**Background**

A toy moulder with its own toolroom wants a small folding camera quadcopter for first-time flyers. It will be carried in a coat pocket, flown in rooms and gardens, and show its picture on a phone. Buyers crash often, so they want spare propellers and a spare battery that they can fit themselves.

**Goals**

- Hover for 0.13 h (about 8 minutes) on one charge of a 3.7 V supply, with 15 W going to the motors when no guards are fitted.
- Flying mass 52 g, plus 4 g for optional propeller guards.
- Fold into 130 x 65 x 60 mm. Open, stay within 200 x 165 x 60 mm over the turning propellers.
- The user can aim the camera anywhere from level to straight down, and it stays there.
- Battery and propellers change without tools.
- The battery charges outside the craft, at 5 V, from the USB Micro-B lead already in the kit (plug mouth 6.9 x 1.85 mm).
- A propeller caught in grass or hair must not burn out its motor.

**Constraints**

- 200,000 craft a year.
- Factory cost of 11 US dollars at most, without hand controller and packaging.
- Our presses do not reliably fill body-sized shells with walls under about 0.9 mm.
- Assembly is by hand, at benches. Nobody on the line can match or adjust parts.
- A landing may put five times the flying weight, guards included, on a single point of support.
- Dry use only.

# The design

**Thrust first, because weight follows from it**

The brief allows 52 g plus 4 g of guards. With walls of 0.9 mm and more I doubt that I can hold 52 g. My piece-by-piece estimate comes to about 60 g, so I size the rotors for 64 g.

Price settles the motor. Brushless motors would run cooler and longer, but each needs a three-phase controller. A geared brushed motor adds gears and bearings. I take a coreless brushed motor, 7 x 16 mm with a 1 mm shaft, and push the propeller straight onto it. One transistor then drives each motor.

A 56 mm propeller should give 24 g at 28,000 rpm for 1.05 mN m. Four give 96 g, or 1.5 times 64 g. At the same speed thrust goes with the fourth power of diameter, so a 50 mm propeller gives 15 g, and four of them do not lift the craft with guards. Torque goes with the fifth power, so a 62 mm one asks for 1.7 mN m, above the motor's peak of 1.35. So 56 mm it is. Full throttle is still above the motor's rated 0.8 mN m, and is for bursts only.

At 22,000 rpm thrust falls to 24 x (22/28)² = 14.8 g a rotor, 59 g in all. That takes about 1 A a motor: 4 A x 3.7 V = 14.8 W.

**Folding four rotors round one body**

Fixed arms cannot fit the pocket. Arms that unplug would need contacts that carry motor current, and would get lost. Hinges on upright axes keep the leads whole, and thrust does not try to fold them.

The front hinges stand at x ±18.2, y -16.5 and the rear ones at x ±18.2, y 20.7. Each arm swings 117°. Folded, the rear rotors land 23 mm from the centreline, beside the nose, where the front hinges need their housings. With all arms at one height the rear pods would run into those housings. So the rear arms droop by 5 mm and their pods hang low. Their propeller hubs reach z 33.1 and pass 0.6 mm under the front housings at z 33.7. Hinge play of 0.2 mm across an 8 mm hub can lift a rear pod by 0.2 / 8 x 44 = 1.1 mm, so they may brush the housings on the way. The front legs sweep through the place of the open rear arms, so the rear pair must fold first. I accept that rule for a flat package.

With blades turned along the arms, the folded craft is about 115 x 57 x 50 mm. Open, it is 125 + 56 = 181 mm wide, 90 + 56 = 146 mm long and 50 mm high.

**A hinge that also passes wires**

Each hub has a 5.25 mm bore and turns on a 5.1 mm sleeve of the lower shell. A boss of the top shell stands inside the sleeve, and a screw from below draws the two together. The screw clamps shell to shell and the hub stays free, so nobody has to set its tightness. Two 0.6 mm leads rise beside the sleeve and lie in a trough in the hub's top, away from the screw.

A sprung nose on the deck drops into one of two notches in the hub, open or folded. I estimate about 10 mN m to leave a stop, against a motor reaction of 1.35 at most. This needs testing.

Landing sizes the arm. Five times 64 g is 3.1 N at the tip of one front leg, 56 mm from the hinge: about 173 N mm. If the hub's walls beside the bore took all of it, with roughly 6.8 mm³ of section modulus at the detent's notch, they would see 25 MPa. ABS yields at about 40.

The arm is a channel open below, 7.6 mm wide with 1.1 mm walls, so it moulds between two plates without slides. One piece closes the channel, holds the motor up and, in front, forms the leg. It is symmetrical, so one tool serves left and right.

**Supply that slides in from the tail**

The cell is a 600 mAh pouch of 8 x 20 x 40 mm. A plug on wires would be cheap, but beginners pull on the wires. I put the cell in a case that slides on rails and latches under the tail. Two phosphor bronze leaves under the flight board press on gold strips on the pack. The worst current is four motors held to 2 A plus about 0.5 A for electronics, 8.5 A; the cell's 25C rating allows 15 A.

The USB socket opens in the pack's nose, so it can only be reached with the pack out. Its charger gives 0.3 A.

A blocked motor of 1.03 ohm would take 4.2 / 1.03 = 4.1 A from a full cell. Each motor stage has a 20 milliohm shunt. The controller is to hold the mean to 2 A and cut all motors after 0.2 s at that limit. That protection rests on firmware still to be written.

**A camera that stays where it is put**

A servo would add mass and price for something the user can do by finger. The camera's barrel turns on two pins. A 1 mm rubber ring on each is squeezed by 17 %, which gives friction without a screw to adjust. A lug meets stops at 0 and 90°. The two side cheeks are the same piece, one turned over.

**Making and putting together**

At 200,000 a year nearly everything is moulded. ABS suits the shells, arms and cases: it is stiff, takes cement and can be heat staked or welded. Propellers are polypropylene, which bends in a crash and stretches over the shaft. The rear feet are soft TPE. Shell skins are mostly 0.9 mm, the least that these presses fill. The contacts are stamped.

Motors go into their pods and the caps snap on. Camera and video board go into the lower shell, then the deck with four screws, then the arms onto their sleeves. The flight board follows with two screws, and all motor leads plug in. The nose lamps' leads are 45 mm long, so the top shell can lie beside the body while they are connected. Six screws from below close it. The pack then slides in, and the propellers are pushed on last. The same six screws open the body for repair. The rear leads lie in a bow over the deck that pays out what folding takes.

**Check against the brief**

- Mass: missed. About 60 g against 52; thicker walls are the price of filling. Before any shell's tool is cut, I ask the buyer whether 60 g, or 64 g with guards, is acceptable; if not, 8 g must come out.
- Guards, 4 g: missed so far. The thrust ratio is 1.5 on paper, but the model has only an allowance for their mass, and neither guards nor mounts. How a guard of 1 g grips each pod, clears the blades and comes off for folding has to be worked out; then flight with guards is to be tested.
- Motor power: about 15 W on paper with no margin; to be tested.
- Hover time: to be tested. With about 0.5 A for electronics, 4.5 A x 0.13 h = 0.59 Ah of 0.60, which is tight; if the cell gives less at this current, weight must come out or a larger cell go in.
- Folded size: met, 115 x 57 x 50 mm, but hinge play of 1.1 mm at the pods uses up the rear hubs' 0.6 mm passage under the front housings. The propeller hubs, solid for 2.4 mm above their bore, must become 1 mm shorter; the passage of 1.6 mm is then to be tested. Open size: met, 181 x 146 x 50 mm.
- Camera: range met, 0 to 90°; holding friction to be tested.
- Picture on a phone: to be tested. The video board and its antenna are drawn, but the link's range isn't known.
- Changes without tools: to be tested. The latch and push-on propellers need none, but the forces must suit a beginner's hands.
- Charging outside, by Micro-B: to be tested with the kit's lead, since the socket's mouth sits 0.95 mm behind the pack's nose.
- Blocked propeller: to be tested with its firmware.
- Landing: to be tested. The arm's 25 MPa leaves out the stress peak at the notch's root, which has to be worked out before release, and the small hinge faces need drops.
- Wall limit: met on paper, with nothing to spare; filling is to be tested. Skins are 0.9 mm. The chamfered bands beside the belly rise 2.7 mm over 3 mm of width, 4.04 mm along the slope. With their inner face set 1.17 mm inward they would be about 0.8 mm thick, 0.1 mm short, so it is set in by 1.35 mm: 1.35 x 2.7 / 4.04 = 0.9 mm. The video leads rise behind the bands, where the rear lobes widen the shell, and keep about 0.8 mm from its wall.
- Assembly without adjustment: not shown yet. Stops, screws and rings set themselves, but only the propellers' bore has a tolerance; those for the motors' 0.07 mm press and the hinges' 0.2 mm play have to be worked out.
- Dry use: met; vents and motor slots are open.
- Cost: not costed. Direct drive, hand tilt, slide-free arms, shared leg and cheek tools serve it, but parts, moulding and bench time must be priced against 11 dollars.
- 200,000 a year: not shown; mould cavities and benches have to be counted.

design.py (build123d, millimetres) builds the pieces and their assembly, and ends with product, the parts list, where each made piece names the folder of its shop programs. Its other words: bodies: what moves as one, the first standing still; joins: how the copies of a body hold; joints: a tree, each at 0 in the pose drawn; after: joints that move first; holds_by: the pair that keeps a setting, or hand, or load; lifted: off the floor for this move; stops: copies that meet at the end of a range; followers: pushed along until they touch; cables: drawn only; order: each copy with the way it comes from, and how far; show: about six seconds of the product at work; comes_out: pulls right out; bends: pressed aside as the other moves; limbs: a latch, tab or flap that bends as part of its piece; yearly: how many are made in a year; spec: the ratings, loads, sizes and flows of such a product; drives: what moves each axis; tools: tool points with their payload; balances: it walks, flies, swims or balances; tolerances: datums, sizes and fits that matter, by piece. Part 1 of 2:

FILE: design.py
"""Folding mini camera quadcopter. The nose points to -y; shells, deck and pack share the body's datum."""
import functools
import math

from build123d import *


WALL, THIN_WALL, SKIN = 1.0, 0.95, 0.9  # the pack and a few ribs have the thin wall, and the two shells the skin
DRAFT, LOW_DRAFT = 1.0, 0.6
PLAY = 0.1
CUT = Mode.SUBTRACT

# Rotors, on the +x side: axis, height of the pod's seam, pod above and below the seam, heading of the open arm
FRONT_ROTOR, FRONT_SEAM, FRONT_POD, FRONT_CAP, FRONT_HEADING = (62.5, -45), 34.7, 9.1, 10.3, -30
REAR_ROTOR, REAR_SEAM, REAR_POD, REAR_CAP, REAR_HEADING = (55, 45), 16.3, 10.4, 11.2, 32
POD_FOOT_D, POD_TOP_D, CAP_TOP_D, CAP_END_D = 9.6, 9.0, 9.45, 9.2
POD_MOUTH_D, POD_SLOT_W, POD_SLOT_END = 4.9, 1.2, 3.7
CAP_SLOT_U, CAP_SLOT_W, CAP_SLOT_TOP = -1.5, 1.3, -4.9
WELL_END, WELL_W = -6.9, 4.1
LOOP_OUT, LOOP_W, LOOP_TOP, LUG_TOP, LUG_W = 6.3, 4.8, 3.6, 2.5, 2.2
LOOP_IN, LOOP_ROOT, LUG_BARB = LOOP_OUT - WALL, -1.7, 0.3
LOOP_ROOM = 0.2  # past the barb, so that the loop drops in over a long motor too
# Coreless motor 7 x 16 with a shaft of 1
MOTOR_D, MOTOR_L, SHAFT_D, SHAFT_OUT, MOTOR_GRIP = 7.0, 16.0, 1.0, 5.0, 0.07
FOOT_D, FOOT_COLLAR_D, FOOT_COLLAR_H = 3.0, 5.4, 1.5
FOOT_SOCKET_D, FOOT_H = 2.75, 6.4  # the foot bottoms in a blind socket
LEG_TOP, LEG_END = (1.7, 4.2, 4.55, 2.1), (2.1, 2.5, 3.75, 2.65)  # crescent: horns' u, half width, back's u, hollow's u

# Propeller: radius and chord of the blade's stations
PROP_HUB_D, PROP_HUB_H, PROP_GAP, BLADE_Z, PROP_PITCH, PROP_BORE = 4.6, 6.1, 0.3, 3.3, 22, 0.95
PROP_BORE_BAND = 0.03  # each way, so that the hub always grips the motor's shaft of 1
PROP_ANGLES = (88, 89, 83, 91)
BLADE = [(1.5, 2.6), (3.2, 3.1), (6, 5.3), (10, 7.0), (15, 7.7), (20, 7.2), (24, 5.7), (26.3, 3.9), (27.5, 2.2), (28, 0.9)]
BLADE_T, BLADE_CAMBER, BLADE_NOSE = 0.72, 0.03, 0.35

# Arms: rows of u from the rotor, then underside, front top edge and rear top edge above the seam
ARM_W, ARM_WALL = 7.6, 1.1
FRONT_ROWS = [(0, 0, 4.9, 7.3), (-40.5, 0, 4.9, 7.3), (-43, 0.6, 5.0, 5.0), (-46.6, 0.6, 5.0, 5.0)]
REAR_ROWS = [(0, 0, 5.9, 4.5), (-4, 0, 6.2, 4.7), (-33, 4.6, 10.6, 9.2), (-35.6, 5.1, 9.8, 9.8), (-40, 5.1, 9.8, 9.8)]
ARM_PAD = (-23.5, -13.5, 2.2, 0.3)  # from, to, width, height
COVER_PEGS, PEG_D, PEG_L, PEG_BOSS_D, PRESS = (-12, -28), 1.2, 1.5, 3.1, 0.09

# Hinges, on the +x side
FRONT_PIVOT, REAR_PIVOT, FOLD = (18.2, -16.5), (18.2, 20.7), 117
FRONT_SLOT, REAR_SLOT = (35.2, 39.8), (21.3, 26.2)
HUB_D, JOURNAL_D, JOURNAL_PLAY, THRUST_D = 8.0, 5.1, 0.15, 7.0  # the journal is a sleeve as high as the hub
SPIGOT_SEAT, SPIGOT_PLAY, LEAD_IN = 2.1, 0.15, 0.3  # the top shell's boss stands in the sleeve, so far above the slot's floor
FRONT_SHOULDERS, REAR_SHOULDERS, SHOULDER_R = (160,), (200, 260), 3.7  # ribs over the hub's inboard half
THROAT, TROUGH_DEPTH, TROUGH_END = (2.0, 3.35), 1.4, 128  # the leads pass so far beside the pivot, and lie in the hub's top up to this angle
DETENT = [(-5.0, -1.5), (-3.2, 0, 0.6), (-5.0, 1.5)]  # the notch, seen from the pivot
DETENT_PRELOAD = 0.35  # the nose stands so much further out than the notch lets it
# Tapping screws of 1.4
PILOT_D, PILOT_DEPTHS, CLEAR_D, RECESS_D, BOSS_D = 1.1, (4.9, 4.5, 3.8), 1.6, 2.9, 3.0
DECK_SCREWS, DECK_PILOT, DECK_PAD_D, DECK_PAD_T = [(6.5, -28.6, 37.9), (14.25, 27.7, 25.0)], 3.5, 4.8, 1.4  # x, y and the face under the head
NOSE_SCREW, NOSE_SEAT = (12.2, -34.5), 35.3

# Body: half outlines are (x, y, corner radius)
SEAM_Z, NOSE_Z, BELLY_Z, LOBE_TOP = 24.0, 33.7, 17.2, 42.8
HULL = [(0, -45, 70), (15.4, -43.4, 4.5), (15.4, 28.6, 9), (10.8, 37, 6), (0, 38.2, 45)]
TAIL_LEAN, CROWN_EDGE = 1.0, 1.1
CROWN = [(-47, 44.1, 43.0), (-36, 45.7, 43.5), (-24, 46.6, 43.8), (-10, 47, 43.8), (4, 46.6, 43.4), (17, 45.4, 42.4), (29, 43.6, 41.1), (41, 41.2, 39.3)]  # y, ridge, eaves
LOBE = [(12, -32.5), (14.4, -32.5), (16.0, -28.3, 3), (23.3, -27.4, 6.2), (23.3, -14.4, 5), (18, -12.6, 1.5), (14.6, -2.5), (12, -2.5)]
LOBE_ROOM = [(11, -27.5), (22.25, -26.5, 5.6), (22.25, -15.1, 4), (17.4, -13.5), (11, -13.5)]
LOBE_TAIL_ROOM = [(11, -11.4), (16.4, -11.4), (14.1, -4.4), (11, -4.4)]
BOWL = [(11, 9.6), (22.6, 17, 4), (20.6, 29.5, 14), (15, 36.4, 8), (0, 39, 45)]
BOWL_CENTRE, BOWL_ROOF, BOWL_FLOOR = (0, 17.5), [(8, 32.5), (30, 24.8)], [(13.5, BELLY_Z), (30, 20.6)]  # radius, z
BOWL_EDGE, BOWL_COVE = 0.7, 1.5
BELLY_W, BELLY_FRONT, BELLY_LEAN, BELLY_RAKE, BELLY_EDGE = 12.2, -25.7, 6, 3, 1.7
SEAM = [(-60, NOSE_Z), (-2.6, NOSE_Z, 2.5), (0.8, SEAM_Z, 4), (60, SEAM_Z)]  # y, z
RAMP, RAMP_W, RAMP_FOOT = [(-46, 36.5), (-26, 31.8)], 8.2, 11.8  # under the nose: y, z; half widths
VENT_L, VENT_W, VENT_PITCH, VENT_COUNT, VENT_ROWS = 3.4, 1.0, 5.75, 5, [(3.1, -13.7), (5.2, -15.6), (7.3, -13.7)]
PORT_D, PORT_Y = 4.0, 17.0
STUD_AT, STUD = (9.3, 20), [(17.9, 2.2, 4.9), (15.5, 1.5, 3.7), (13.9, 1.0, 2.2), (13.3, 0.5, 0.9)]  # z, half width, half length
STUD_WEDGE = (12.6, 17.5, 1.9, 1.3)  # its point's y, its base's y, half width and depth
PANEL_ENDS, PANEL_W, PANEL_GAP, STAKES, STAKE_D = (-13.8, 30.6), 11.0, 0.25, (-9.5, 23), 1.6
PANEL_WINDOW = (4.2, 6.0, 20.0)  # in the panel's seat: half width, from y, to y
BUTTON_Y, BUTTON_D, BUTTON_TOP, BUTTON_TRAVEL = -1.0, 8.2, 46.8, 0.25
BUTTON_FLANGE_W, BUTTON_FLANGE_Z, BUTTON_FLOAT = 9.6, 45.0, 0.2  # free play under the panel, so that the switch is never held down
STEM_D, STEM_PLAY, SLEEVE_Z, BRIDGE_Z = 2.0, 0.2, 41.1, 43.5  # the stem runs in a sleeve under a bridge of the top shell
BEZEL = [(0, 36.9), (12.6, 37.4, 1), (14.0, 42.2, 0.3), (0, 42.2)]  # x, z
BEZEL_BACK, BEZEL_PAD_W, BEZEL_PEGS, BEZEL_PEG_D = -43.0, 5.8, (3.5, 39.7), 1.6
EYE = [(6.6, 37.7), (12.2, 38.0, 0.6), (13.2, 41.6, 0.3), (8.2, 41.6, 0.3), (8.9, 39.6, 0.5)]
LAMP_AT, LAMP_D, LAMP_FLANGE_D, LAMP_SEAT = (11.0, -39.8, 39.8), 3.0, 3.8, 1.8  # T-1 lamp; the flange's face
TAIL_SLOT_W, TAIL_SLOT_H, TAIL_SLOT_Z, TAIL_LAMP = 15.4, 2.1, 39.3, (0, 30.0, 38.6)

# Camera
TILT_AT, TILT, BARREL_R, BARREL_W = (0, -32.5, 25.8), 90, 5.5, 15.0
SNOUT_W, SNOUT_H, SNOUT_R, SNOUT_L, SNOUT_RIM, LENS_D = 13.8, 9.0, 2.5, 7.1, 1.05, 4.6
CHEEK_X, CHEEK_T, CHEEK_BACK, CHEEK_ROUND = 7.7, 3.1, 8.8, 2.0
TRUNNION_D, RING_BORE, RING_ROOM, EYE_X = 3.05, 4.7, 1.3, 5.1  # O-ring 3 x 1, squeezed by 17 % between trunnion and barrel
TILT_LUG, TIE = (2.8, 4.2, 1.9), (6.3, 4.0, 1.0)  # the lug's radii and thickness; the ties' front, inner face and half lap
YOKE_TAB = (7.65, 3.5, 0.55)  # behind the belly's wall: its front face, half height and reach
MODULE_W, MODULE_L, MODULE_FACE, RIBBON_W, RIBBON_Z = 6.5, 3.0, 4.8, 6.6, -1.3

# Battery pack, with a pouch cell 8 x 20 x 40
CELL_W, CELL_L, CELL_T, CELL_FRONT, CELL_PLAY = 20.0, 40.0, 8.0, -8.5, 0.3  # 0.9 is free above it, for swelling
PACK_FRONT, PACK_Z, PACK_TOP, PACK_TAIL, PACK_TRAVEL = -22.0, 23.7, 34.5, 33.0, 61
PACK_W, PACK_RIM = CELL_W / 2 + CELL_PLAY + THIN_WALL, PACK_TOP - THIN_WALL
USB_W, USB_L, USB_H, USB_OVERHANG, USB_PLUG = 7.5, 5.0, 2.5, 0.65, (6.9, 1.85, 3.5)  # USB Micro-B socket, and its mouth's width, height and depth
USB_X, CHARGE_LAMP_X, CHARGE_LAMP_D = 4.7, -7.5, 1.2
BAY = [(11.55, 15), (11.7, SEAM_Z), (11.55, 36.6, 3)]  # x, z
LATCH_PLATE_W, LATCH_W, LATCH_FRONT, LATCH_ROOT, LATCH_SLIT = 7.5, 4.2, 27.0, 34.5, 0.7
LATCH_RIBS = [(27.8, 0.45), (29.0, 0.45), (30.2, 0.9)]  # y, height; the last is the thumb's ledge
CATCH_Y, CATCH_TOP, BARB = 22.5, 19.2, 0.95
RAILS, GUIDE_X, GUIDE_RIBS = [(9.3, 1.0, 13.8), (10.2, 15.3, 32.7)], 11.55, (-17.0, -5.7)  # x, from y, to y; leads pass between the two rails

# Deck and boards
DECK_Z, DECK_W, DECK_ENDS, DECK_WINDOWS = 34.7, 11.1, (-23.7, 31.2), [(6.5, -19.5, -6.5), (8.0, 2.0, 15.5), (7.5, 24.0, 28.5)]  # half width, from y, to y
TONGUE_X, TONGUE_T, FRONT_TONGUE = 12.4, 1.5, (-6.5, 35.4, 39.4)  # root's y, from z, to z
REAR_TONGUE, DECK_RIB_TOP, NOSE_H = (17.2, 22.4, 23.0), 38.6, 1.6  # it hangs from two cross ribs: from y, to y, its foot
LEAD_GUARD = (9.5, 16.1, 23.2)  # the wall between the pack and the video leads: from y, to y, its foot
FRONT_POST, TOE_END = (8.5, 10.9, 1.3), -17.9  # from x, to x, thickness
BOARD_T, BOARD_CORNER, PAD_CORNER = 0.8, 1.0, 0.6
FLIGHT_AT, FLIGHT_W, FLIGHT_L, BOARD_SCREW_X = (0, -7, 38.2), 22.0, 40.0, 8.2
BOARD_POST = (9.9, 10.9, -21.0, -19.6)  # it hangs from the top shell: from x, to x, from y, to y
VIDEO_AT, VIDEO_W, VIDEO_L, TAPE = (0, -4, 19.1), 18.0, 34.0, (4.6, 26, 1.0)
GUARD_Y, GUARD_W, GUARD_ENDS, GUARD_TONGUE = -15.1, 20.4, (-5.85, 5.3), (6.4, -0.75)  # the tongue carries the contact strips: its half width and root
CELL_TAB_AT, PACK_PAD_Y = (8.1, -13.05), -14.9
CHARGE_AT, CHARGE_W, CHARGE_L = (0, -17.5, PACK_Z + THIN_WALL), 20.0, 5.8
CHARGE_OUT, GUARD_IN = [(-7.25, -17.85), (-4.4, -15.65), (-7.0, -16.6)], [(2.6, -18.4), (-2.6, -18.4), (2.6, -16.3)]  # leads between the two boards: plus, minus, thermistor
ANTENNA_FEED, VIDEO_FEED = (9.8, -3.7), (-7.4, -3.0)
CONTACT_X, CONTACT_Y, CONTACT_W, CONTACT_T, CONTACT_BEND_R = 2.6, -4.2, 3.0, 0.25, 1.0
CONTACT_RUNS, CONTACT_BENDS, CONTACT_FREE = (3.0, 7.7, 1.3), (32, -67), 7
SWITCH_W, SWITCH_H, PLUNGER_D, PLUNGER_H = 5.0, 1.0, 2.0, 1.5
FOAM_AT, FOAM = (-6.4, -13.2), (5, 5, 3)
MOTOR_SOCKET, SIGNAL_SOCKET, MOTOR_SOCKET_X, PLUG_OUT, SIGNAL_SET_IN = (4.3, 5.5, 3.5), (6.0, 4.3, 2.9), 7.6, 1.4, 0.7  # 1.25 and 1.0 pitch
HARNESS_SOCKET = (8.0, *SIGNAL_SOCKET[1:])


def tan(degrees):
    return math.tan(math.radians(degrees))


def turned(point, degrees, about=(0, 0)):
    """The point, turned and then laid off from another."""
    v = Vector(*point[:2]).rotate(Axis.Z, degrees)
    return (about[0] + v.X, about[1] + v.Y, *point[2:])


def whole(half):
    """A symmetric outline from its +x half."""
    return [*half, *((-c[0], *c[1:]) for c in reversed(half) if c[0])]


def pair(solid):
    return [solid, solid.mirror(Plane.YZ)]


def outline(corners, z=0.0, inset=0.0):
    """A closed wire through corners (x, y, radius), moved inward by inset."""
    points = [Vector(c[0], c[1], z) for c in corners]
    sense = math.copysign(1, sum(a.cross(b).Z for a, b in zip(points, points[1:] + points[:1])))
    runs = []
    for k, corner in enumerate(corners):
        before, after = (points[k] - points[k - 1]).normalized(), (points[(k + 1) % len(points)] - points[k]).normalized()
        turn = math.atan2(before.cross(after).Z, before.dot(after))
        at = points[k] + Vector(0, 0, sense).cross(before + after).normalized() * (inset / math.cos(turn / 2))
        if len(corner) < 3:
            runs.append([at])
            continue
        radius = max(corner[2] - inset * math.copysign(1, turn * sense), 0.2)
        reach = radius * math.tan(abs(turn) / 2)
        runs.append([at - before * reach, at + (after - before).normalized() * (radius / math.cos(turn / 2) - radius), at + after * reach])
    edges = []
    for run, following in zip(runs, runs[1:] + runs[:1]):
        edges += [Edge.make_three_point_arc(*run)] if len(run) > 1 else []
        edges.append(Edge.make_line(run[-1], following[0]))
    return Wire(edges)


def ruled(*wires):
    return Solid.make_loft(list(wires), ruled=True)


def prism(corners, z0, z1, draft=0.0, inset=0.0):
    """An outline drawn from z0 to z1, narrowing on the way by its draft."""
    return ruled(outline(corners, z0, inset), outline(corners, z1, inset + abs(z1 - z0) * tan(draft)))


def along_x(corners, x0, x1, draft=0.0, inset=0.0):
    return Plane.YZ * prism(corners, x0, x1, draft, inset)


def along_y(corners, y0, y1, draft=0.0, inset=0.0):
    return Plane.XZ * prism(corners, -y0, -y1, draft, inset)


def box(x0, x1, y0, y1, radius=None):
    return [(x, y, radius) if radius else (x, y) for x, y in ((x0, y0), (x1, y0), (x1, y1), (x0, y1))]


def post(at, d, z0, z1, draft=0.0):
    """A round pin from z0 to z1, narrowing on the way by its draft."""
    plane, height = Plane((at[0], at[1], z0), z_dir=(0, 0, z1 - z0)), abs(z1 - z0)
    return Solid.make_cone(d / 2, d / 2 - height * tan(draft), height, plane) if draft else Solid.make_cylinder(d / 2, height, plane)


def pin_y(at, d, y0, y1, draft=0.0):
    return Plane.XZ * post(at, d, -y0, -y1, draft)


def spun(profile, about=(0, 0)):
    """A solid of revolution about an upright axis, from (radius, z, corner radius)."""
    return Pos(*about) * Solid.revolve(Plane.XZ * Face(outline(profile)), 360, Axis.Z)


def below(profile, lift=0.0):
    """All that lies under a side profile (y, z)."""
    return along_x([(profile[0][0], -60), *((c[0], c[1] + lift, *c[2:]) for c in profile), (profile[-1][0], -60)], -70, 70)


# ---- The skin ----


@functools.cache
def crown(depth=0.0):
    """All that lies deeper than depth under the arched back."""
    sections = []
    for y, ridge, eaves in CROWN:
        x, z = 18, ridge - depth - (ridge - eaves) * (18 / 15.2) ** 2
        corners = [(x, y, z), (x, y, 5), (-x, y, 5), (-x, y, z)]
        arch = Edge.make_bezier(corners[3], (0, y, 2 * (ridge - depth) - z), corners[0])
        sections.append(Wire([arch, *(Edge.make_line(a, b) for a, b in zip(corners, corners[1:]))]))
    return Solid.make_loft(sections)


def hull_sides(wall=0.0):
    foot, top = SEAM_Z - 4, 48
    rings = [outline(whole([(x, y - (y > 0) * TAIL_LEAN * (z - SEAM_Z) / (top - SEAM_Z), r) for x, y, r in HULL]), z, wall + (z - SEAM_Z) * tan(DRAFT)) for z in (foot, top)]
    return ruled(*rings)


@functools.cache
def hull(wall=0.0):
    with BuildPart() as part:
        add(hull_sides(wall))
        add(crown(wall * 1.05), mode=Mode.INTERSECT)
        if not wall:
            fillet(part.faces().sort_by(Axis.Z)[-1].edges(), CROWN_EDGE)
    return part.part.solid()


@functools.cache
def upper_bowl(wall=0.0):
    """The rear lobes and the tail's bulge, above the seam."""
    with BuildPart() as part:
        add(prism(whole(BOWL), SEAM_Z - 2, 34, DRAFT, wall - 2 * tan(DRAFT)))
        add(spun([(0, 10), (0, BOWL_ROOF[0][1] - wall), *((r, z - wall * 1.06) for r, z in BOWL_ROOF), (30, 10)], BOWL_CENTRE), mode=Mode.INTERSECT)
        if not wall:
            fillet(part.edges().filter_by(lambda e: e.geom_type not in (GeomType.LINE, GeomType.CIRCLE) and e.center().Y > BOWL[0][1] + 1), BOWL_EDGE)
    return part.part.solid()


@functools.cache
def fuselage():
    """The hull, blended into the roof of the rear lobes."""
    with BuildPart() as part:
        add([hull(), upper_bowl()])
        crease = part.edges().filter_by(lambda e: 11 < e.center().X < HULL[2][0] and 14 < e.center().Y < 34 and 28 < e.center().Z < 31)
        fillet(crease, BOWL_COVE)
    return part.part.solid()


def bowl_floor(lift=0.0):
    """All that lies above the belly's floor, which rises under the rear lobes."""
    return spun([(0, BELLY_Z + lift), *((r, z + lift) for r, z in BOWL_FLOOR), (30, 40), (0, 40)], BOWL_CENTRE)


@functools.cache
def lower_bowl(wall=0.0):
    top = SEAM_Z + 2 * bool(wall)
    with BuildPart() as part:
        add(prism(whole(BOWL), top, 15, DRAFT, wall - (top - SEAM_Z) * tan(DRAFT)))
        add(bowl_floor(wall), mode=Mode.INTERSECT)
        rim = part.edges().filter_by(lambda e: e.geom_type not in (GeomType.LINE, GeomType.CIRCLE) and e.center().Y > BOWL[0][1] + 1)
        fillet(rim, BELLY_EDGE - wall)
    return part.part.solid()


@functools.cache
def belly(wall=0.0):
    rings = []
    for z in (BELLY_Z + wall, 36 + wall):
        x, y = BELLY_W + (z - BELLY_Z) * tan(BELLY_LEAN), BELLY_FRONT - (z - BELLY_Z) * tan(BELLY_RAKE)
        rings.append(outline([(-x, y, BELLY_EDGE + 0.1), (x, y, BELLY_EDGE + 0.1), (x, 16 + 2 * wall), (-x, 16 + 2 * wall)], z, wall))
    with BuildPart() as part:
        add(ruled(*rings))
        fillet(part.edges().group_by(Axis.Z)[0].sort_by(Axis.Y)[:-1], max(BELLY_EDGE - wall, 0.3))
    return part.part.solid()


def shoulder(wall=0.0):
    """The chamfered band that joins the belly's sides to the skirt."""
    edge = [(-3.6, 36.5), (0.8, SEAM_Z, 4), (14, SEAM_Z), (14, 36.5)]
    out, inner = 15.2 - wall * 1.5, 12.2 - wall * 1.5  # so far in x, since the band slopes at 42 degrees
    return Plane.YZ * ruled(*(outline(edge, x, inset) for x, inset in ((-out, -0.5), (-inner, -3.2), (inner, -3.2), (out, -0.5))))


def stud(wall=0.0):
    rows = [(z + wall * (k > 0) * 0.6 + wall * (k == 0), a - wall, b - wall * 1.3) for k, (z, a, b) in enumerate(STUD) if a > wall + 0.2]
    return Solid.make_loft([Wire(Edge.make_ellipse(b, a, Plane((*STUD_AT, z), x_dir=(0, 1, 0), z_dir=(0, 0, 1)))) for z, a, b in rows])


def stud_wedge():
    """The low, pointed fairing ahead of a stud."""
    x, (point, base, half, depth) = STUD_AT[0], STUD_WEDGE
    return ruled(*(Plane.XZ * outline([(x - a, BELLY_Z + 0.2), (x, BELLY_Z - b), (x + a, BELLY_Z + 0.2)], -y) for y, a, b in ((point, 0.2, -0.1), (base, half, depth))))


def ramp_plate():
    """The nose's underside: a ramp between flanks, which sinks toward the camera."""
    rings = []
    for y, z in RAMP:
        spread = math.copysign(0.4, z - NOSE_Z)
        half = [(RAMP_W, z), (RAMP_FOOT, NOSE_Z), (25, NOSE_Z), (25, NOSE_Z + WALL), (RAMP_FOOT + spread, NOSE_Z + WALL), (RAMP_W + spread, z + WALL * 1.05)]
        rings.append(Plane.XZ * outline(whole(half), -y))
    return ruled(*rings)


def chin_notch():
    (y0, z0), (y1, z1) = RAMP
    rows = [(y, z0 + (z1 - z0) * (y - y0) / (y1 - y0)) for y in (y0, -40)]
    return ruled(*(Plane.XZ * outline(whole([(RAMP_W + (RAMP_FOOT - RAMP_W) * (z - 33) / (z - NOSE_Z), 33), (RAMP_W, z)]), -y) for y, z in rows))


def pivot_of(front):
    """The hinge's axis, in the arm's own frame."""
    rotor, pivot, heading = (FRONT_ROTOR, FRONT_PIVOT, FRONT_HEADING) if front else (REAR_ROTOR, REAR_PIVOT, REAR_HEADING)
    return turned((pivot[0] - rotor[0], pivot[1] - rotor[1]), -heading)


def sweep_outline(front):
    """What an arm's root sweeps between its two stops."""
    pivot, heading, way = (FRONT_PIVOT, FRONT_HEADING, 1) if front else (REAR_PIVOT, REAR_HEADING, -1)
    opened, folded = (-pivot_of(front)[1] + side * way * ARM_W / 2 for side in (-1, 1))
    return [turned((0, opened), heading, pivot), turned((13, opened), heading, pivot), turned((20, 0), heading + way * FOLD / 2, pivot),
            turned((13, folded), heading + way * FOLD, pivot), turned((0, folded), heading + way * FOLD, pivot)]


def arm_slot(front, z0, z1):
    """The slot between the lobes, from the shell's rim at z0."""
    pivot, spare = FRONT_PIVOT if front else REAR_PIVOT, abs(z1 - z0) * tan(LOW_DRAFT)
    return pair(prism(sweep_outline(front), z0, z1, LOW_DRAFT, -spare) + post(pivot, HUB_D + 0.4 + 2 * spare, z0, z1, LOW_DRAFT))


def upper_slots():
    return [*arm_slot(True, NOSE_Z - 1, FRONT_SLOT[1]), *arm_slot(False, SEAM_Z - 1, REAR_SLOT[1])]


def lower_slots():
    return arm_slot(False, SEAM_Z + 1, REAR_SLOT[0])


def oval(inset=0.0):
    return prism(box(-PANEL_W / 2, PANEL_W / 2, *PANEL_ENDS, PANEL_W / 2 - 0.1), 38, 50, inset=inset)


def bezel_window(inset=0.0, y0=-50, y1=-38):
    return along_y(whole(BEZEL[:-1]), y0, y1, inset=inset)


def tail_slot(inset=0.0, y0=33, y1=42):
    return along_y(box(-TAIL_SLOT_W / 2, TAIL_SLOT_W / 2, TAIL_SLOT_Z - TAIL_SLOT_H / 2, TAIL_SLOT_Z + TAIL_SLOT_H / 2, 0.9), y0, y1, inset=inset)


def bay_mouth():
    return along_y(whole(BAY), PACK_TAIL - 0.15, 45)


def camera_window(y0=-30, y1=-22):
    x, z = CHEEK_X + CHEEK_T + PLAY / 2, TILT_AT[2]
    return along_y(box(-x, x, z - BARREL_R - PLAY, z + BARREL_R + PLAY, 1.6), y0, y1)


def crown_z(y):
    """Height of the ridge."""
    return max(p.Z for p, _ in crown().find_intersection_points(Axis((0, y, 0), (0, 0, 1))))


def nose_web():
    """The recessed wall that carries the bezel's pegs."""
    x, inner = BEZEL_PAD_W - 0.3, 2 * BEZEL_PEGS[0] - BEZEL_PAD_W + 0.3
    plan = whole([(x, -43.9), (x, BEZEL_BACK + 2.1, 0.4), (inner, BEZEL_BACK + 2.1, 0.4), (inner, BEZEL_BACK + 1.1)])
    return prism(plan, 45, 37.5, LOW_DRAFT) & hull(WALL / 2)


def bezel_seat():
    return along_y(box(-BEZEL_PAD_W, BEZEL_PAD_W, 37.3, BEZEL[-1][1]), -50, BEZEL_BACK)


def button_flange(inset=0.0):
    half = BUTTON_FLANGE_W / 2 - inset
    return box(-half, half, -half, half, 2 - inset)


def button_well():
    return Pos(0, BUTTON_Y) * prism(button_flange(-1.5 * PLAY), BRIDGE_Z, 50, -LOW_DRAFT)


def stem_bore():
    r = (STEM_D + STEM_PLAY) / 2
    return spun([(0, SLEEVE_Z), (r - 0.03, SLEEVE_Z), (r, BRIDGE_Z - LEAD_IN), (r + LEAD_IN, BRIDGE_Z), (0, BRIDGE_Z)], (0, BUTTON_Y))


def boss(at, tip, root):
    """A screw boss, whose chamfered tip is the pilot for the part that it holds."""
    r, step = BOSS_D / 2, math.copysign(0.2, root - tip)
    return spun([(0, tip), (r - 0.2, tip), (r, tip + step), (r + abs(root - tip) * tan(LOW_DRAFT), root), (0, root)], at)


# ---- Body ----


@functools.cache
def make_top_shell():
    with BuildPart() as lobe:
        add(prism(LOBE, NOSE_Z - 1, LOBE_TOP, DRAFT))
        fillet(lobe.edges().group_by(Axis.Z)[-1].filter_by(lambda e: e.center().X > 14), 0.8)
    with BuildPart() as room:
        add([hull(SKIN), upper_bowl(SKIN), *pair(prism(LOBE_ROOM, NOSE_Z - 2, LOBE_TOP - WALL, DRAFT)), *pair(prism(LOBE_TAIL_ROOM, NOSE_Z - 2, LOBE_TOP - WALL, DRAFT))])
        add(oval(-WALL) - crown(2 * WALL + 0.05), mode=CUT)
    with BuildPart() as part:
        add([fuselage(), *pair(lobe.part)])
        add(room.part, mode=CUT)
        add(below(SEAM), mode=CUT)
        add([chin_notch(), bay_mouth(), tail_slot()], mode=CUT)
        add(upper_slots(), mode=CUT)
        # Bezel's window
        add(bezel_window() & prism(box(-20, 20, -50, -39.5), 30, 50), mode=CUT)
        add(nose_web())
        add([bezel_seat(), *pair(pin_y(BEZEL_PEGS, BEZEL_PEG_D, -45, -40))], mode=CUT)
        # Seat of the oval panel
        add(oval() - crown(WALL + 0.02), mode=CUT)
        add([post((0, y), STAKE_D + PLAY, 40, 50) for y in STAKES], mode=CUT)
        add(prism(box(-PANEL_WINDOW[0], PANEL_WINDOW[0], *PANEL_WINDOW[1:], 1), 40, 50), mode=CUT)
        # The button's well, and the bridge and sleeve that guide its stem
        reach, sleeve = BUTTON_FLANGE_W / 2 + 2 * PLAY + WALL, STEM_D + STEM_PLAY + 2 * THIN_WALL
        add(prism(box(-sleeve / 2 - PLAY, sleeve / 2 + PLAY, BUTTON_Y - reach, BUTTON_Y + reach), BRIDGE_Z - THIN_WALL, BUTTON_FLANGE_Z))
        add(post((0, BUTTON_Y), sleeve, SLEEVE_Z, BRIDGE_Z, -LOW_DRAFT))
        add([button_well(), stem_bore()], mode=CUT)
        # Screw bosses
        (x, y), roofs = NOSE_SCREW, (hull(WALL / 2), prism(LOBE, NOSE_Z, LOBE_TOP - WALL / 2), upper_bowl(WALL / 2))
        add(pair(prism(box(x, 16, y - 1.2, y + 1.2), NOSE_SEAT + WALL + 0.1, 48, -LOW_DRAFT) & roofs[0]))
        for (at, z), roof, depth in zip(screw_seats(), roofs, PILOT_DEPTHS):
            add(pair(boss(at, z + WALL, 48) & roof))
            add(pair(post(at, PILOT_D, z + WALL, z + WALL + depth)), mode=CUT)
        # Ribs that pinch the deck's middle against the push of the contacts
        y = FRONT_TONGUE[0] + 2
        add(pair(prism(box(TONGUE_X + 0.2, 16, y - WALL / 2, y + WALL / 2), FRONT_TONGUE[2], 48, -LOW_DRAFT) & roofs[0]))
        # Posts that keep the flight board's nose down on its rests, against the same push
        add(pair(prism(box(*BOARD_POST), FLIGHT_AT[2] + BOARD_T, 48, -LOW_DRAFT) & roofs[0]))
        # Shoulders that keep the hubs down
        for pivot, z, angles, roof in ((FRONT_PIVOT, FRONT_SLOT[1], FRONT_SHOULDERS, roofs[1]), (REAR_PIVOT, REAR_SLOT[1], REAR_SHOULDERS, roofs[2])):
            for angle in angles:
                add(pair(prism([turned(c, angle, pivot) for c in box(1, SHOULDER_R, -WALL / 2, WALL / 2)], z, 48, -LOW_DRAFT) & roof))
    return part.part


def bay_floor_notch():
    return [prism(box(-LATCH_PLATE_W - 0.15, LATCH_PLATE_W + 0.15, LATCH_FRONT - 0.15, 36, 1.2), 15, 21), bay_mouth()]


def screw_seats():
    """Each screw from below: its place, and the height of the face under its head."""
    return [(NOSE_SCREW, NOSE_SEAT), (FRONT_PIVOT, FRONT_SLOT[0] + SPIGOT_SEAT - WALL), (REAR_PIVOT, REAR_SLOT[0] + SPIGOT_SEAT - WALL)]


def journal(at, slot):
    """The sleeve on which a hub turns. It shuts the screw and its boss off from the leads."""
    foot, top = slot[0], slot[1] - 2 * PLAY
    outer, inner = JOURNAL_D / 2 - (top - foot) * tan(LOW_DRAFT), (BOSS_D + SPIGOT_PLAY) / 2
    return spun([(0, foot), (JOURNAL_D / 2, foot), (outer, top - LEAD_IN), (outer - LEAD_IN, top), (inner + LEAD_IN, top), (inner + 0.03, top - LEAD_IN),
                 (inner, foot + SPIGOT_SEAT), (0, foot + SPIGOT_SEAT)], at)


def rail(x, y0, y1):
    """A runner for the pack, with a ramp at the end that the pack meets first."""
    top = PACK_Z - PLAY
    side = along_x([(y0 - 0.1, 13), (y1 + 0.1, 13), (y1, top - 0.8), (y1 - 2, top), (y0, top)], 0, 20)
    return side & prism(box(x, x + THIN_WALL, y0 - 1, y1 + 1), top, 13, -LOW_DRAFT)


@functools.cache
def make_lower_shell():
    with BuildPart() as inside_skirt:
        add([hull_sides(SKIN + PLAY), *(solid for room in (LOBE_ROOM, LOBE_TAIL_ROOM) for solid in pair(prism(room, NOSE_Z - 2, 40, DRAFT, PLAY)))])
    with BuildPart() as plate:
        add([ramp_plate(), *pair(prism(box(RAMP_FOOT, 25, RAMP[1][0], -5.2), NOSE_Z, NOSE_Z + WALL))])
        add(inside_skirt.part, mode=Mode.INTERSECT)
        add(pair(prism(LOBE, NOSE_Z, FRONT_SLOT[0], inset=0.05) & prism(sweep_outline(True), 30, 40, inset=PLAY)))
        add(belly(SKIN), mode=CUT)
    with BuildPart() as part:
        add([belly(), shoulder(), lower_bowl(), *pair(stud()), *pair(stud_wedge())])
        add([belly(SKIN), shoulder(SKIN), lower_bowl(SKIN), *pair(stud(SKIN))], mode=CUT)
        add(below(SEAM), mode=Mode.INTERSECT)
        add(plate.part)
        add(lower_slots(), mode=CUT)
        add([camera_window(), *bay_floor_notch()], mode=CUT)
        # Journals and screw seats
        add(pair(post(FRONT_PIVOT, THRUST_D, FRONT_SLOT[0], NOSE_Z + 0.3, -DRAFT)))
        add(pair(post(REAR_PIVOT, THRUST_D, REAR_SLOT[0], BELLY_Z, -DRAFT) & lower_bowl(WALL / 2)))
        add([*pair(journal(FRONT_PIVOT, FRONT_SLOT)), *pair(journal(REAR_PIVOT, REAR_SLOT))])
        add(pair(post(NOSE_SCREW, RECESS_D + 2 * WALL, NOSE_Z + 0.6, NOSE_SEAT + WALL) & inside_skirt.part))
        add(pair(prism([(12.1, -32.9), (13.3, -32.9), (15.05, -20.2), (13.85, -20.2)], NOSE_Z + 0.6, NOSE_SEAT + WALL)))  # rib from the nose screw to the hinge
        for at, z in screw_seats():
            add([*pair(post(at, RECESS_D, z, z - 6, -LOW_DRAFT)), *pair(post(at, CLEAR_D, z, z + 2))], mode=CUT)
        # Vents and air port
        with BuildSketch(Plane.XY.offset(BELLY_Z)):
            with Locations([(side * x, y + k * VENT_PITCH) for x, y in VENT_ROWS for side in (1, -1) for k in range(VENT_COUNT)]):
                SlotOverall(VENT_L, VENT_W, rotation=90)
            with Locations((0, PORT_Y)):
                Circle(PORT_D / 2)
        extrude(amount=WALL + 0.2, both=True, mode=CUT)
        # The deck's four bosses
        front, rear = DECK_SCREWS
        add(pair(boss(front[:2], front[2] - WALL, NOSE_Z - 0.7)))
        add(pair(boss(rear[:2], rear[2] - WALL, BELLY_Z) & lower_bowl(WALL / 2)))
        for x, y, z in DECK_SCREWS:
            add(pair(post((x, y), PILOT_D, z - WALL, z - WALL - DECK_PILOT)), mode=CUT)
        # Seats for the tabs of the camera's yoke
        face, height, _ = YOKE_TAB
        add(pair(prism(box(CHEEK_X + CHEEK_T + PLAY, 14, -28, TILT_AT[1] + face - 0.02), TILT_AT[2] - height - 0.5, TILT_AT[2] + height, LOW_DRAFT) & belly(WALL / 2)))
        # The pack's rails and tapered side guides, and the catch of its latch
        for run in RAILS:
            add(pair(rail(*run) & lower_hollow().fuse(stud(WALL / 2))))
        for y in GUIDE_RIBS:
            add(pair(prism([(GUIDE_X, y - WALL / 2), (14, y - WALL / 2), (14, y + 3), (GUIDE_X, y + WALL / 2)], DECK_Z, BELLY_Z, -LOW_DRAFT) & belly(WALL / 2)))
        add(along_x([(CATCH_Y, BELLY_Z + 0.5), (CATCH_Y, CATCH_TOP), (CATCH_Y + 1, CATCH_TOP), (CATCH_Y + 3, BELLY_Z + SKIN), (CATCH_Y + 3, BELLY_Z + 0.5)], -LATCH_W, LATCH_W))
    return part.part


@functools.cache
def lower_hollow():
    """The lower shell's room, to the middle of its wall."""
    return belly(WALL / 2).fuse(shoulder(WALL / 2), lower_bowl(WALL / 2))


def hanging(x0, x1, y0, y1, foot):
    """A wall under the deck. It leans outward, since the mould's upper half forms its outer face."""
    lean = (DECK_Z - foot) * tan(LOW_DRAFT)
    return ruled(outline(box(x0, x1, y0, y1), DECK_Z), outline(box(x0 + lean, x1 + lean, y0 + lean, y1 - lean), foot))


def deck_walls():
    """The lead guard, the rear tongue and the leg to the rear screw: from x, to x, from y, to y, foot."""
    _, y, z = DECK_SCREWS[1]
    return [(GUIDE_X, GUIDE_X + WALL, *LEAD_GUARD), (TONGUE_X, TONGUE_X + TONGUE_T, *REAR_TONGUE), (GUIDE_X, GUIDE_X + WALL, y - DECK_PAD_D / 2, y + DECK_PAD_D / 2, z - DECK_PAD_T)]


def detent_nose(pivot, low):
    """Its top slopes, so that the hub presses it aside on its way down the journal."""
    x, top = pivot[0] + DETENT_PRELOAD, low + NOSE_H
    nose = prism([turned(c, 0, (x, pivot[1])) for c in DETENT], low, top + 1.5)
    return nose & along_y([(x - 5, low), (x - 3, low), (x - 3, top - 0.5), (x - 5, top + 1.5)], pivot[1] - 2, pivot[1] + 2)


def deck_bracket():
    """The side of the strap that climbs from the deck to a front screw: y, z."""
    _, y, z = DECK_SCREWS[0]
    return [(y + 1.2, z - DECK_PAD_T), (y + 2, z - DECK_PAD_T), (DECK_ENDS[0], DECK_Z), (DECK_ENDS[0] + 1.4, DECK_Z), (DECK_ENDS[0] + 1.4, DECK_Z + WALL), (y + 2.2, z), (y + 1.2, z)]


def toe_window():
    """Over each toe the deck is open."""
    return prism(box(FRONT_POST[0] - 0.2, TONGUE_X - 0.5, DECK_ENDS[0] + FRONT_POST[2], TOE_END + 0.2), DECK_Z + WALL, PACK_Z - PLAY - DECK_PAD_T, LOW_DRAFT)


@functools.cache
def make_deck():
    top, outer, edge, (front, tail) = DECK_Z + WALL, TONGUE_X + TONGUE_T, GUIDE_X + WALL, DECK_ENDS
    (root, low, high), (inner, side, _), (x, y, z) = FRONT_TONGUE, FRONT_POST, DECK_SCREWS[1]
    with BuildPart() as part:
        add(prism(whole([(side, front), (side, TOE_END), (DECK_W, TOE_END + 1), (DECK_W, root, 0.4), (outer + PLAY, root), (outer + PLAY, root + 5), (DECK_W, root + 8), (DECK_W, LEAD_GUARD[0] - 1.5),
                         (edge, LEAD_GUARD[0]), (edge, y + DECK_PAD_D / 2), (GUIDE_X, tail)]), DECK_Z, top))
        for z0, mode in ((top, Mode.ADD), (DECK_Z, CUT)):  # the tail turns up, as a lead-in for the pack
            add(along_x([(tail - 1.5, z0), (tail, z0), (tail, z0 + 0.6)], -GUIDE_X, GUIDE_X), mode=mode)
        add([prism(box(-half, half, y0, y1, 1), DECK_Z, top) for half, y0, y1 in DECK_WINDOWS], mode=CUT)
        # Posts that back the camera's yoke, with toes that carry the pack's nose
        toe, sole = PACK_Z - PLAY, PACK_Z - PLAY - DECK_PAD_T
        add(pair(prism(box(inner, side, front, front + FRONT_POST[2] + 0.4), DECK_Z, sole, LOW_DRAFT)))
        add(pair(toe_window()), mode=CUT)
        add(pair(along_x([(front + 0.5, sole), (TOE_END, sole), (TOE_END, toe - 0.6), (TOE_END - 1.5, toe), (front + 0.5, toe)], inner + 0.15, side - 0.15)))
        # Walls along the bay, and four pads that sit on the lower shell's bosses
        for wall in deck_walls():
            add([*pair(hanging(*wall)), *pair(prism(box(*wall[:4]), DECK_Z, top))])
        r = DECK_PAD_D / 2 - 0.15
        add(pair(prism([(edge, y - r), (x + r, y - r, r - 0.1), (x + r, y + r, r - 0.1), (edge, y + r)], z - DECK_PAD_T, z)))
        x, y, z = DECK_SCREWS[0]
        add([*pair(post((x, y), DECK_PAD_D, z - DECK_PAD_T, z)), *pair(along_x(deck_bracket(), x - 1.6, x + 1.6))])
        for x, y, z in DECK_SCREWS:
            add([*pair(post((x, y), BOSS_D + SPIGOT_PLAY, z - WALL, z - DECK_PAD_T, -10)), *pair(post((x, y), CLEAR_D, z - WALL, z))], mode=CUT)
        # Detent tongues: the front ones lie along the deck, and the rear ones hang from two cross ribs
        add(pair(prism(box(TONGUE_X, outer, FRONT_PIVOT[1] - 1.7, root + 4.5), low, high, LOW_DRAFT)))
        y0, y1, foot = REAR_TONGUE
        add([prism(box(-TONGUE_X - 0.5, TONGUE_X + 0.5, y, y + THIN_WALL), top, DECK_RIB_TOP) for y in (y0, y1 - THIN_WALL)])
        add(pair(prism(box(TONGUE_X, TONGUE_X + TONGUE_T, y0, y1), top, DECK_RIB_TOP)))
        add(pair(along_x([(y1, top), (y1, DECK_RIB_TOP), (tail - 2, top)], GUIDE_X, edge)))  # gussets to the legs
        add([*pair(detent_nose(FRONT_PIVOT, low)), *pair(detent_nose(REAR_PIVOT, foot))])
        # Bosses and rests of the flight board, and the rib that backs the contacts' feet
        add(pair(post((BOARD_SCREW_X, BUTTON_Y), BOSS_D + 0.3, top, FLIGHT_AT[2], DRAFT)))
        add(pair(post((BOARD_SCREW_X, BUTTON_Y), PILOT_D, DECK_Z, FLIGHT_AT[2])), mode=CUT)
        add(pair(prism(box(9.5, 10.6, -16.5, -14), top, FLIGHT_AT[2], DRAFT)))
        add(prism(box(-CONTACT_X - CONTACT_W / 2, CONTACT_X + CONTACT_W / 2, CONTACT_Y - 1.3, CONTACT_Y - 0.1), top, FLIGHT_AT[2] - CONTACT_T, DRAFT))
        # Cradle of the tail lamp
        add(prism(box(-2.8, 2.8, TAIL_LAMP[1], tail), top, TAIL_LAMP[2], LOW_DRAFT))
        add(pin_y((0, TAIL_LAMP[2]), LAMP_D + 0.04, 28, 34), mode=CUT)
    return part.part


def stake_foot(y):
    return crown_z(y) - 2 * WALL - 0.05


def make_oval_panel(staked=True):
    with BuildPart() as part:
        add(oval(PANEL_GAP) & crown())
        add(crown(WALL), mode=CUT)
        add(Pos(0, BUTTON_Y) * prism(button_flange(), BUTTON_FLANGE_Z + BUTTON_FLOAT, 50) & crown(WALL / 2))  # a flat stop for the button's flange
        add(post((0, BUTTON_Y), BUTTON_D + 3 * PLAY, 42, 50), mode=CUT)
        # Heat stakes
        for y in STAKES:
            head, foot = 2.8, stake_foot(y) - 0.25 * (y > 0) - 0.02
            add(post((0, y), STAKE_D, foot - (0 if staked else 0.6 * (head / STAKE_D) ** 2), crown_z(y) - 0.5))
            if staked:
                add(post((0, y), head, foot, foot - 0.6))
    return part.part


def make_power_button():
    stem_end, flange, inside = FLIGHT_AT[2] + BOARD_T + PLUNGER_H - BUTTON_TOP, BUTTON_FLANGE_Z - BUTTON_TOP, BUTTON_D / 2 - WALL
    with BuildPart() as part:
        add(spun([(0, 0), (BUTTON_D / 2, 0, 0.4), (BUTTON_D / 2, flange), (0, flange)]))
        # Flange, hollow and stem
        add(prism(button_flange(), flange - WALL, flange))
        add(post((0, 0), 2 * inside, flange - WALL, -1.2), mode=CUT)
        add(spun([(0, -1.2), (STEM_D / 2 + 0.02, -1.2), (STEM_D / 2 - 0.04, stem_end + 0.2), (STEM_D / 2 - 0.24, stem_end), (0, stem_end)]))
        # The sunk mark by which a finger finds it
        with BuildSketch():
            Circle(2.3)
            Circle(1.7, mode=CUT)
            with Locations((0, -2)):
                Rectangle(1.9, 2, mode=CUT)
            with Locations((0, -1.4)):
                Rectangle(0.6, 2.8)
        extrude(amount=-0.2, mode=CUT)
    return part.part


@functools.cache
def make_nose_bezel():
    x, flange, z = LAMP_AT
    with BuildPart() as part:
        add(hull_sides() & bezel_window(PLAY / 2))
        with BuildPart(mode=CUT):
            add(hull_sides(WALL))
            add([along_y(box(-8, 8, 36, 43), -46, BEZEL_BACK), *pair(pin_y((x, z), LAMP_D + 2 * WALL + 0.2, -46, flange, LOW_DRAFT)), *pair(along_y(box(BEZEL_PAD_W + 0.2, 11, 36, 43), -46, -42.2))], mode=CUT)
        add(prism(box(-20, 20, -39.6, -30), 30, 50), mode=CUT)
        add(pair(along_y(EYE, -46, -41) - hull_sides(0.5)), mode=CUT)
        add(pair(pin_y((x, z), LAMP_D + PLAY / 2, flange + 1, flange - LAMP_SEAT)), mode=CUT)
        add(pair(pin_y((x, z), LAMP_D + PLAY, flange - LAMP_SEAT, -46, -5)), mode=CUT)
        add(pair(pin_y(BEZEL_PEGS, BEZEL_PEG_D - PLAY / 2, BEZEL_BACK, BEZEL_BACK + 2)))
    return part.part


def make_tail_window():
    with BuildPart() as part:
        add(hull_sides(SKIN + 0.02) & along_y(box(-TAIL_SLOT_W / 2 - 0.7, TAIL_SLOT_W / 2 + 0.7, TAIL_SLOT_Z - 2, TAIL_SLOT_Z + 1.25, 0.9), 30, 42))  # flange
        add(hull_sides(0.15) & tail_slot(PLAY / 2))
        add(hull_sides(SKIN + WALL + 0.1), mode=CUT)
    return part.part

# ---- Arms: u runs outward from the rotor's axis, z up from the pod's seam ----


def beam(rows, wall=0.0):
    sections = []
    for u, under, front, rear in rows:
        half = lambda z: ARM_W / 2 - wall - z * tan(LOW_DRAFT)
        low, front, rear = under - 2 * wall, front - wall * (1.1 - (rear - front) / ARM_W), rear - wall * (1.1 + (rear - front) / ARM_W)
        sections.append(Plane.YZ * outline([(-half(low), low), (half(low), low), (half(rear), rear, 0.6 - wall / 3), (-half(front), front, 0.6 - wall / 3)], u + wall * 0.4 * (u < -30)))
    return ruled(*sections)


def level(rows, u, column=1):
    """A column of the rows, read at u."""
    a, b = next((a, b) for a, b in zip(rows, rows[1:]) if u >= b[0])
    return a[column] + (b[column] - a[column]) * (u - a[0]) / (b[0] - a[0])


def pod_slots(height, wider=0.0):
    half = POD_SLOT_W / 2 + wider
    slot = Plane.YZ * prism([(-half - 0.08, height + 1), (-half, POD_SLOT_END, half - 0.05), (half, POD_SLOT_END, half - 0.05), (half + 0.08, height + 1)], 2, 6)
    return [Rot(0, 0, angle) * slot - post((0, 0), MOTOR_D - MOTOR_GRIP, height + 2, 0, 0.6) for angle in (0, 90, -90)]


def motor_bore(height):
    r, seat = (MOTOR_D - MOTOR_GRIP) / 2, height - WALL
    return spun([(0, -1), (r + 0.3, -1), (r + 0.3, 0), (r + 0.07, 0.4), (r, seat - 2.8), (r, seat), (0, seat)])


def throat(front, wider=0.0):
    """The leads' way from the arm's channel, through its solid root, to the side of the journal."""
    (pu, pw), rows, way = pivot_of(front), FRONT_ROWS if front else REAR_ROWS, 1 if front else -1
    _, low, high, _ = rows[-1]
    return prism(box(pu + 0.5, rows[-3][0] + 1.5, *(pw - way * offset for offset in THROAT)), low - 1, high - 1.1 + wider, LOW_DRAFT, -wider)


def trough(front):
    """Here the leads come up, and lie below the hub's top where the lobe's rim passes over them."""
    (pu, pw), high, way = pivot_of(front), (FRONT_ROWS if front else REAR_ROWS)[-1][2], 1 if front else -1
    inner, outer = THROAT
    plan = [(0, inner), (3, inner), (3, outer), (-outer * tan((TROUGH_END - 90) / 2), outer, outer - 0.2), turned((outer, 0), TROUGH_END), turned((inner, 0), TROUGH_END)]
    return prism([(pu + c[0], pw - way * c[1], *c[2:]) for c in plan], high - TROUGH_DEPTH, high)


@functools.cache
def arm(front):
    rows, height, heading, way = (FRONT_ROWS, FRONT_POD, FRONT_HEADING, 1) if front else (REAR_ROWS, REAR_POD, REAR_HEADING, -1)
    (pu, pw), (end, low, high, _) = pivot_of(front), rows[-1]
    edge, reach, half = ARM_W / 2 - low * tan(LOW_DRAFT), THROAT[1] + WALL, (TROUGH_END + 6 - 90) / 2
    flank = [turned((HUB_D / 2 - 0.3, 0), TROUGH_END + 12), turned((reach, 0), 90 + 2 * half), (-reach * tan(half), reach, reach - 0.2), (0, reach)]  # a wall round the leads' trough
    with BuildPart() as part:
        add(beam(rows))
        add(prism([(end, -way * edge), (end + 0.6, -way * (edge - 0.4)), (end + 0.6, way * (edge - 0.4)), (end, way * edge), (pu, way * edge), *((pu + c[0], pw - way * c[1], *c[2:]) for c in flank)], low, high, LOW_DRAFT))
        add(post((pu, pw), HUB_D, low, high, LOW_DRAFT))
        add(spun([(0, 0), (POD_FOOT_D / 2, 0), (POD_TOP_D / 2, height, 0.6), (0, height)]))
        u0, u1, width, rise = ARM_PAD
        add(prism(box(u0, u1, -width / 2, width / 2, 0.5), 0, 14) & (Pos(0, 0, rise) * beam(rows)))
        # Channel for the leads
        with BuildPart(mode=CUT):
            add(beam(rows[:-2], ARM_WALL))
            add(throat(front))  # open below, since one cover serves left and right
            add(post((0, 0), POD_TOP_D, -3, 12, -LOW_DRAFT), mode=CUT)
            for u in COVER_PEGS:
                add(post((u, 0), PEG_BOSS_D, level(rows, u) + WALL + 0.25 * (not front), 14, -LOW_DRAFT), mode=CUT)
        for u in COVER_PEGS:
            add(post((u, 0), PEG_D, level(rows, u), level(rows, u) + WALL + PEG_L + 0.6), mode=CUT)
        # Hub: bore, the leads' trough and the detent's two notches
        bore = (JOURNAL_D + JOURNAL_PLAY) / 2
        add(spun([(0, low), (bore + LEAD_IN, low), (bore, low + LEAD_IN), (bore - 0.03, high - TROUGH_DEPTH), (bore - 0.03, high), (0, high)], (pu, pw)), mode=CUT)
        add(trough(front), mode=CUT)
        for angle in (-heading, -heading - way * FOLD):
            add(prism([turned(c, angle, (pu, pw)) for c in DETENT], low, high, -LOW_DRAFT, -0.01), mode=CUT)
        # Pod: the motor's seat, slots, and the lug for the cap's loop
        add([motor_bore(height), post((0, 0), POD_MOUTH_D, 0, height), *pod_slots(height)], mode=CUT)
        add(along_y([(4.4, 0), (LOOP_IN - 0.4, 0), (LOOP_IN + LUG_BARB, LUG_TOP - 0.5), (LOOP_IN + LUG_BARB, LUG_TOP), (4.4, LUG_TOP)], -LUG_W / 2, LUG_W / 2))
    return part.part


def make_front_arm_left():
    return arm(True)


def make_front_arm_right():
    return mirror(arm(True), Plane.XZ)


def make_rear_arm_left():
    return arm(False)


def make_rear_arm_right():
    return mirror(arm(False), Plane.XZ)


def cover_line(rows):
    """The underside of the arm (u, z), from the pod to the end of its channel."""
    return [(u, level(rows, u)) for u in (-4, rows[-3][0] + 0.7)]


def loop_window():
    half = LUG_W / 2 + 2 * PLAY
    return prism(box(CAP_TOP_D / 2 + 0.05, 8, -half, half), -3, LUG_TOP + LOOP_ROOM)


def cap_slots(depth, front):
    half = CAP_SLOT_W / 2
    arch = lambda u: [(u - half - 0.1, -depth - 0.5), (u + half + 0.1, -depth - 0.5), (u + half, CAP_SLOT_TOP, half - 0.05), (u - half, CAP_SLOT_TOP, half - 0.05)]
    slots = [along_y(arch(CAP_SLOT_U), side * 2.7, side * 6) for side in (1, -1)]
    return slots if front else [*slots, along_x(arch(0), 3.1, 6)]


def crescent(z, horn, half, back, hollow):
    a, b, c, d = [(horn, w, z) for w in (half, -half, 1.3 - half, half - 1.3)]
    return Wire([Edge.make_three_point_arc(a, (back, 0, z), b), Edge.make_line(b, c), Edge.make_three_point_arc(c, (hollow, 0, z), d), Edge.make_line(d, a)])


def foot_socket():
    r, mouth, top = FOOT_SOCKET_D / 2, -REAR_CAP - FOOT_COLLAR_H, FOOT_H - REAR_SEAM
    return spun([(0, mouth), (r + 0.3, mouth), (r, mouth + 0.3), (r, top), (0, top)])


def cap(front):
    """The lower half of the pod, in one with the arm's wire cover."""
    rows, depth, height = (FRONT_ROWS, FRONT_CAP, FRONT_POD) if front else (REAR_ROWS, REAR_CAP, REAR_POD)
    line, floor, half = cover_line(rows), WALL - depth, ARM_W / 2 - ARM_WALL - 1.6 * PLAY
    with BuildPart() as part:
        add(along_y([*line, *((u, z + WALL) for u, z in reversed(line))], -half, half))
        add(prism(box(WELL_END, -2, -WELL_W / 2, WELL_W / 2, 1.6), WALL - 0.1, -depth, LOW_DRAFT))
        fillet(part.edges().group_by(Axis.Z)[0], 0.9)
        add(post((0, 0), POD_FOOT_D - 0.4, 0, 4), mode=CUT)
        add(spun([(0, 0), (CAP_TOP_D / 2, 0), (CAP_END_D / 2, -depth) if front else (CAP_END_D / 2, -depth, 1.1), (0, -depth)]))
        foot = LOOP_ROOT - WALL
        side = [(3.8, LOOP_ROOT), (LOOP_IN, LOOP_ROOT, 0.5), (LOOP_IN, LOOP_TOP - 0.3), (LOOP_IN + 0.2, LOOP_TOP), (LOOP_OUT, LOOP_TOP), (LOOP_OUT, foot, 1.4), (3.8, foot)]
        add(along_y(side, -LOOP_W / 2, LOOP_W / 2) & along_x(whole([(LOOP_W / 2, foot), (LOOP_W / 2, LOOP_TOP, 1.0)]), 3, 7))
        add(loop_window(), mode=CUT)
        if front:
            add(ruled(crescent(0.3 - depth, *LEG_TOP), crescent(-FRONT_SEAM, *LEG_END)))
        else:
            add(spun([(0, -depth), (FOOT_COLLAR_D / 2, -depth), (FOOT_COLLAR_D / 2, -depth - FOOT_COLLAR_H, 0.4), (0, -depth - FOOT_COLLAR_H)]))
        # Motor's room, its ledge and the well for the leads
        ledge = height - WALL - MOTOR_L
        with BuildPart(mode=CUT):
            add(spun([(0, 0), (MOTOR_D / 2 + 0.3, 0), (MOTOR_D / 2 + 0.16, -0.3), (MOTOR_D / 2 + 0.06, floor), (0, floor)]))
            add([Rot(0, 0, angle) * prism(box(2.65, 4.0, -0.6, 0.6), floor - 0.3, ledge, LOW_DRAFT) for angle in (35, 75, -35, -75)], mode=CUT)
        add(prism(box(WELL_END + WALL, -1, WALL - WELL_W / 2, WELL_W / 2 - WALL, 0.6), 3, floor, LOW_DRAFT, -0.02), mode=CUT)
        add(cap_slots(depth, front), mode=CUT)
        if not front:
            add(post((0, 0), FOOT_SOCKET_D + 2 * ARM_WALL, floor, FOOT_H - REAR_SEAM + ARM_WALL))
            add(foot_socket(), mode=CUT)
        for u in COVER_PEGS:
            z = level(rows, u) + WALL
            hexagon = [turned(((PEG_D + PRESS) / 2, 0), 60 * k, (u, 0)) for k in range(6)]  # its corners crush in the round hole
            add(ruled(outline(hexagon, z - 0.5), outline(hexagon, z + PEG_L - 0.2), outline(hexagon, z + PEG_L, 0.1)))
    return part.part


def make_front_leg():
    return cap(True)


def make_rear_cap():
    return cap(False)


def make_rear_foot():
    r = FOOT_D / 2
    with BuildPart() as part:
        add(spun([(0, 0), (r, 0, 0.5), (r, FOOT_H - 0.4), (r - 0.4, FOOT_H), (0, FOOT_H)]))
    return part.part


def blade_slope(radius, hand):
    return hand * min(PROP_PITCH / (2 * math.pi * radius), 0.5)


def propeller(hand):
    """hand 1 turns anticlockwise from above: its edge toward +y leads, and stands higher."""
    sections = []
    for radius, chord in BLADE:
        slope, nose = blade_slope(radius, hand), min(BLADE_NOSE, chord / 3)
        at = lambda y, up: Vector(radius, y, BLADE_Z + slope * y + up * BLADE_T / 2 * math.hypot(1, slope))
        y, arch = chord / 2 - nose, Vector(0, 0, 2 * BLADE_CAMBER * chord)
        ends = [Edge.make_bezier(at(s * y, -s), at(s * (y + nose * 4 / 3), -s), at(s * (y + nose * 4 / 3), s), at(s * y, s)) for s in (1, -1)]
        sections.append(Wire([ends[0], Edge.make_bezier(at(y, 1), at(0, 1) + arch, at(-y, 1)), ends[1], Edge.make_bezier(at(-y, -1), at(0, -1) + arch / 2, at(y, -1))]))
    blade, r = Solid.make_loft(sections), PROP_HUB_D / 2
    with BuildPart() as part:
        add(spun([(0, 0), (r - 0.1, 0), (r, BLADE_Z), (r, PROP_HUB_H, r - 0.05), (0, PROP_HUB_H)]))
        add([blade, Rot(0, 0, 180) * blade])
        add(spun([(0, 0), (PROP_BORE / 2 + 0.3, 0), (PROP_BORE / 2, 0.3), (PROP_BORE / 2, SHAFT_OUT - WALL - PROP_GAP), (0, SHAFT_OUT - WALL - PROP_GAP)]), mode=CUT)
    return part.part


def make_propeller_cw():
    return propeller(-1)


def make_propeller_ccw():
    return propeller(1)


# ---- Camera: about the tilt axis ----


def barrel(wall=0.0, way=-1):
    """Half of the barrel, toward way along y."""
    r, x = BARREL_R - wall * 1.05, BARREL_W / 2 - wall * 1.15
    return Solid.make_cylinder(r, 2 * x, Plane.YZ.offset(-x)) & along_y(box(-x, x, -9, 9), 0, way * 8, DRAFT)


def snout_outline():
    return box(-SNOUT_W / 2, SNOUT_W / 2, -SNOUT_H / 2, SNOUT_H / 2, SNOUT_R)


def trunnion_eye():
    """The bore for both trunnions, with a seat for the ring at each end."""
    eye, seat, end = TRUNNION_D / 2 + PLAY, RING_BORE / 2, BARREL_W / 2
    half = [(eye, end - RING_ROOM), (seat, end - RING_ROOM), (seat, end - 0.3), (seat + 0.3, end), (0, end)]
    return Plane.YZ * spun([*((r, -x) for r, x in reversed(half)), *half])


def eye_walls():
    return pair(along_y(box(EYE_X, BARREL_W / 2, -3.4, 3.4), -8, 8))
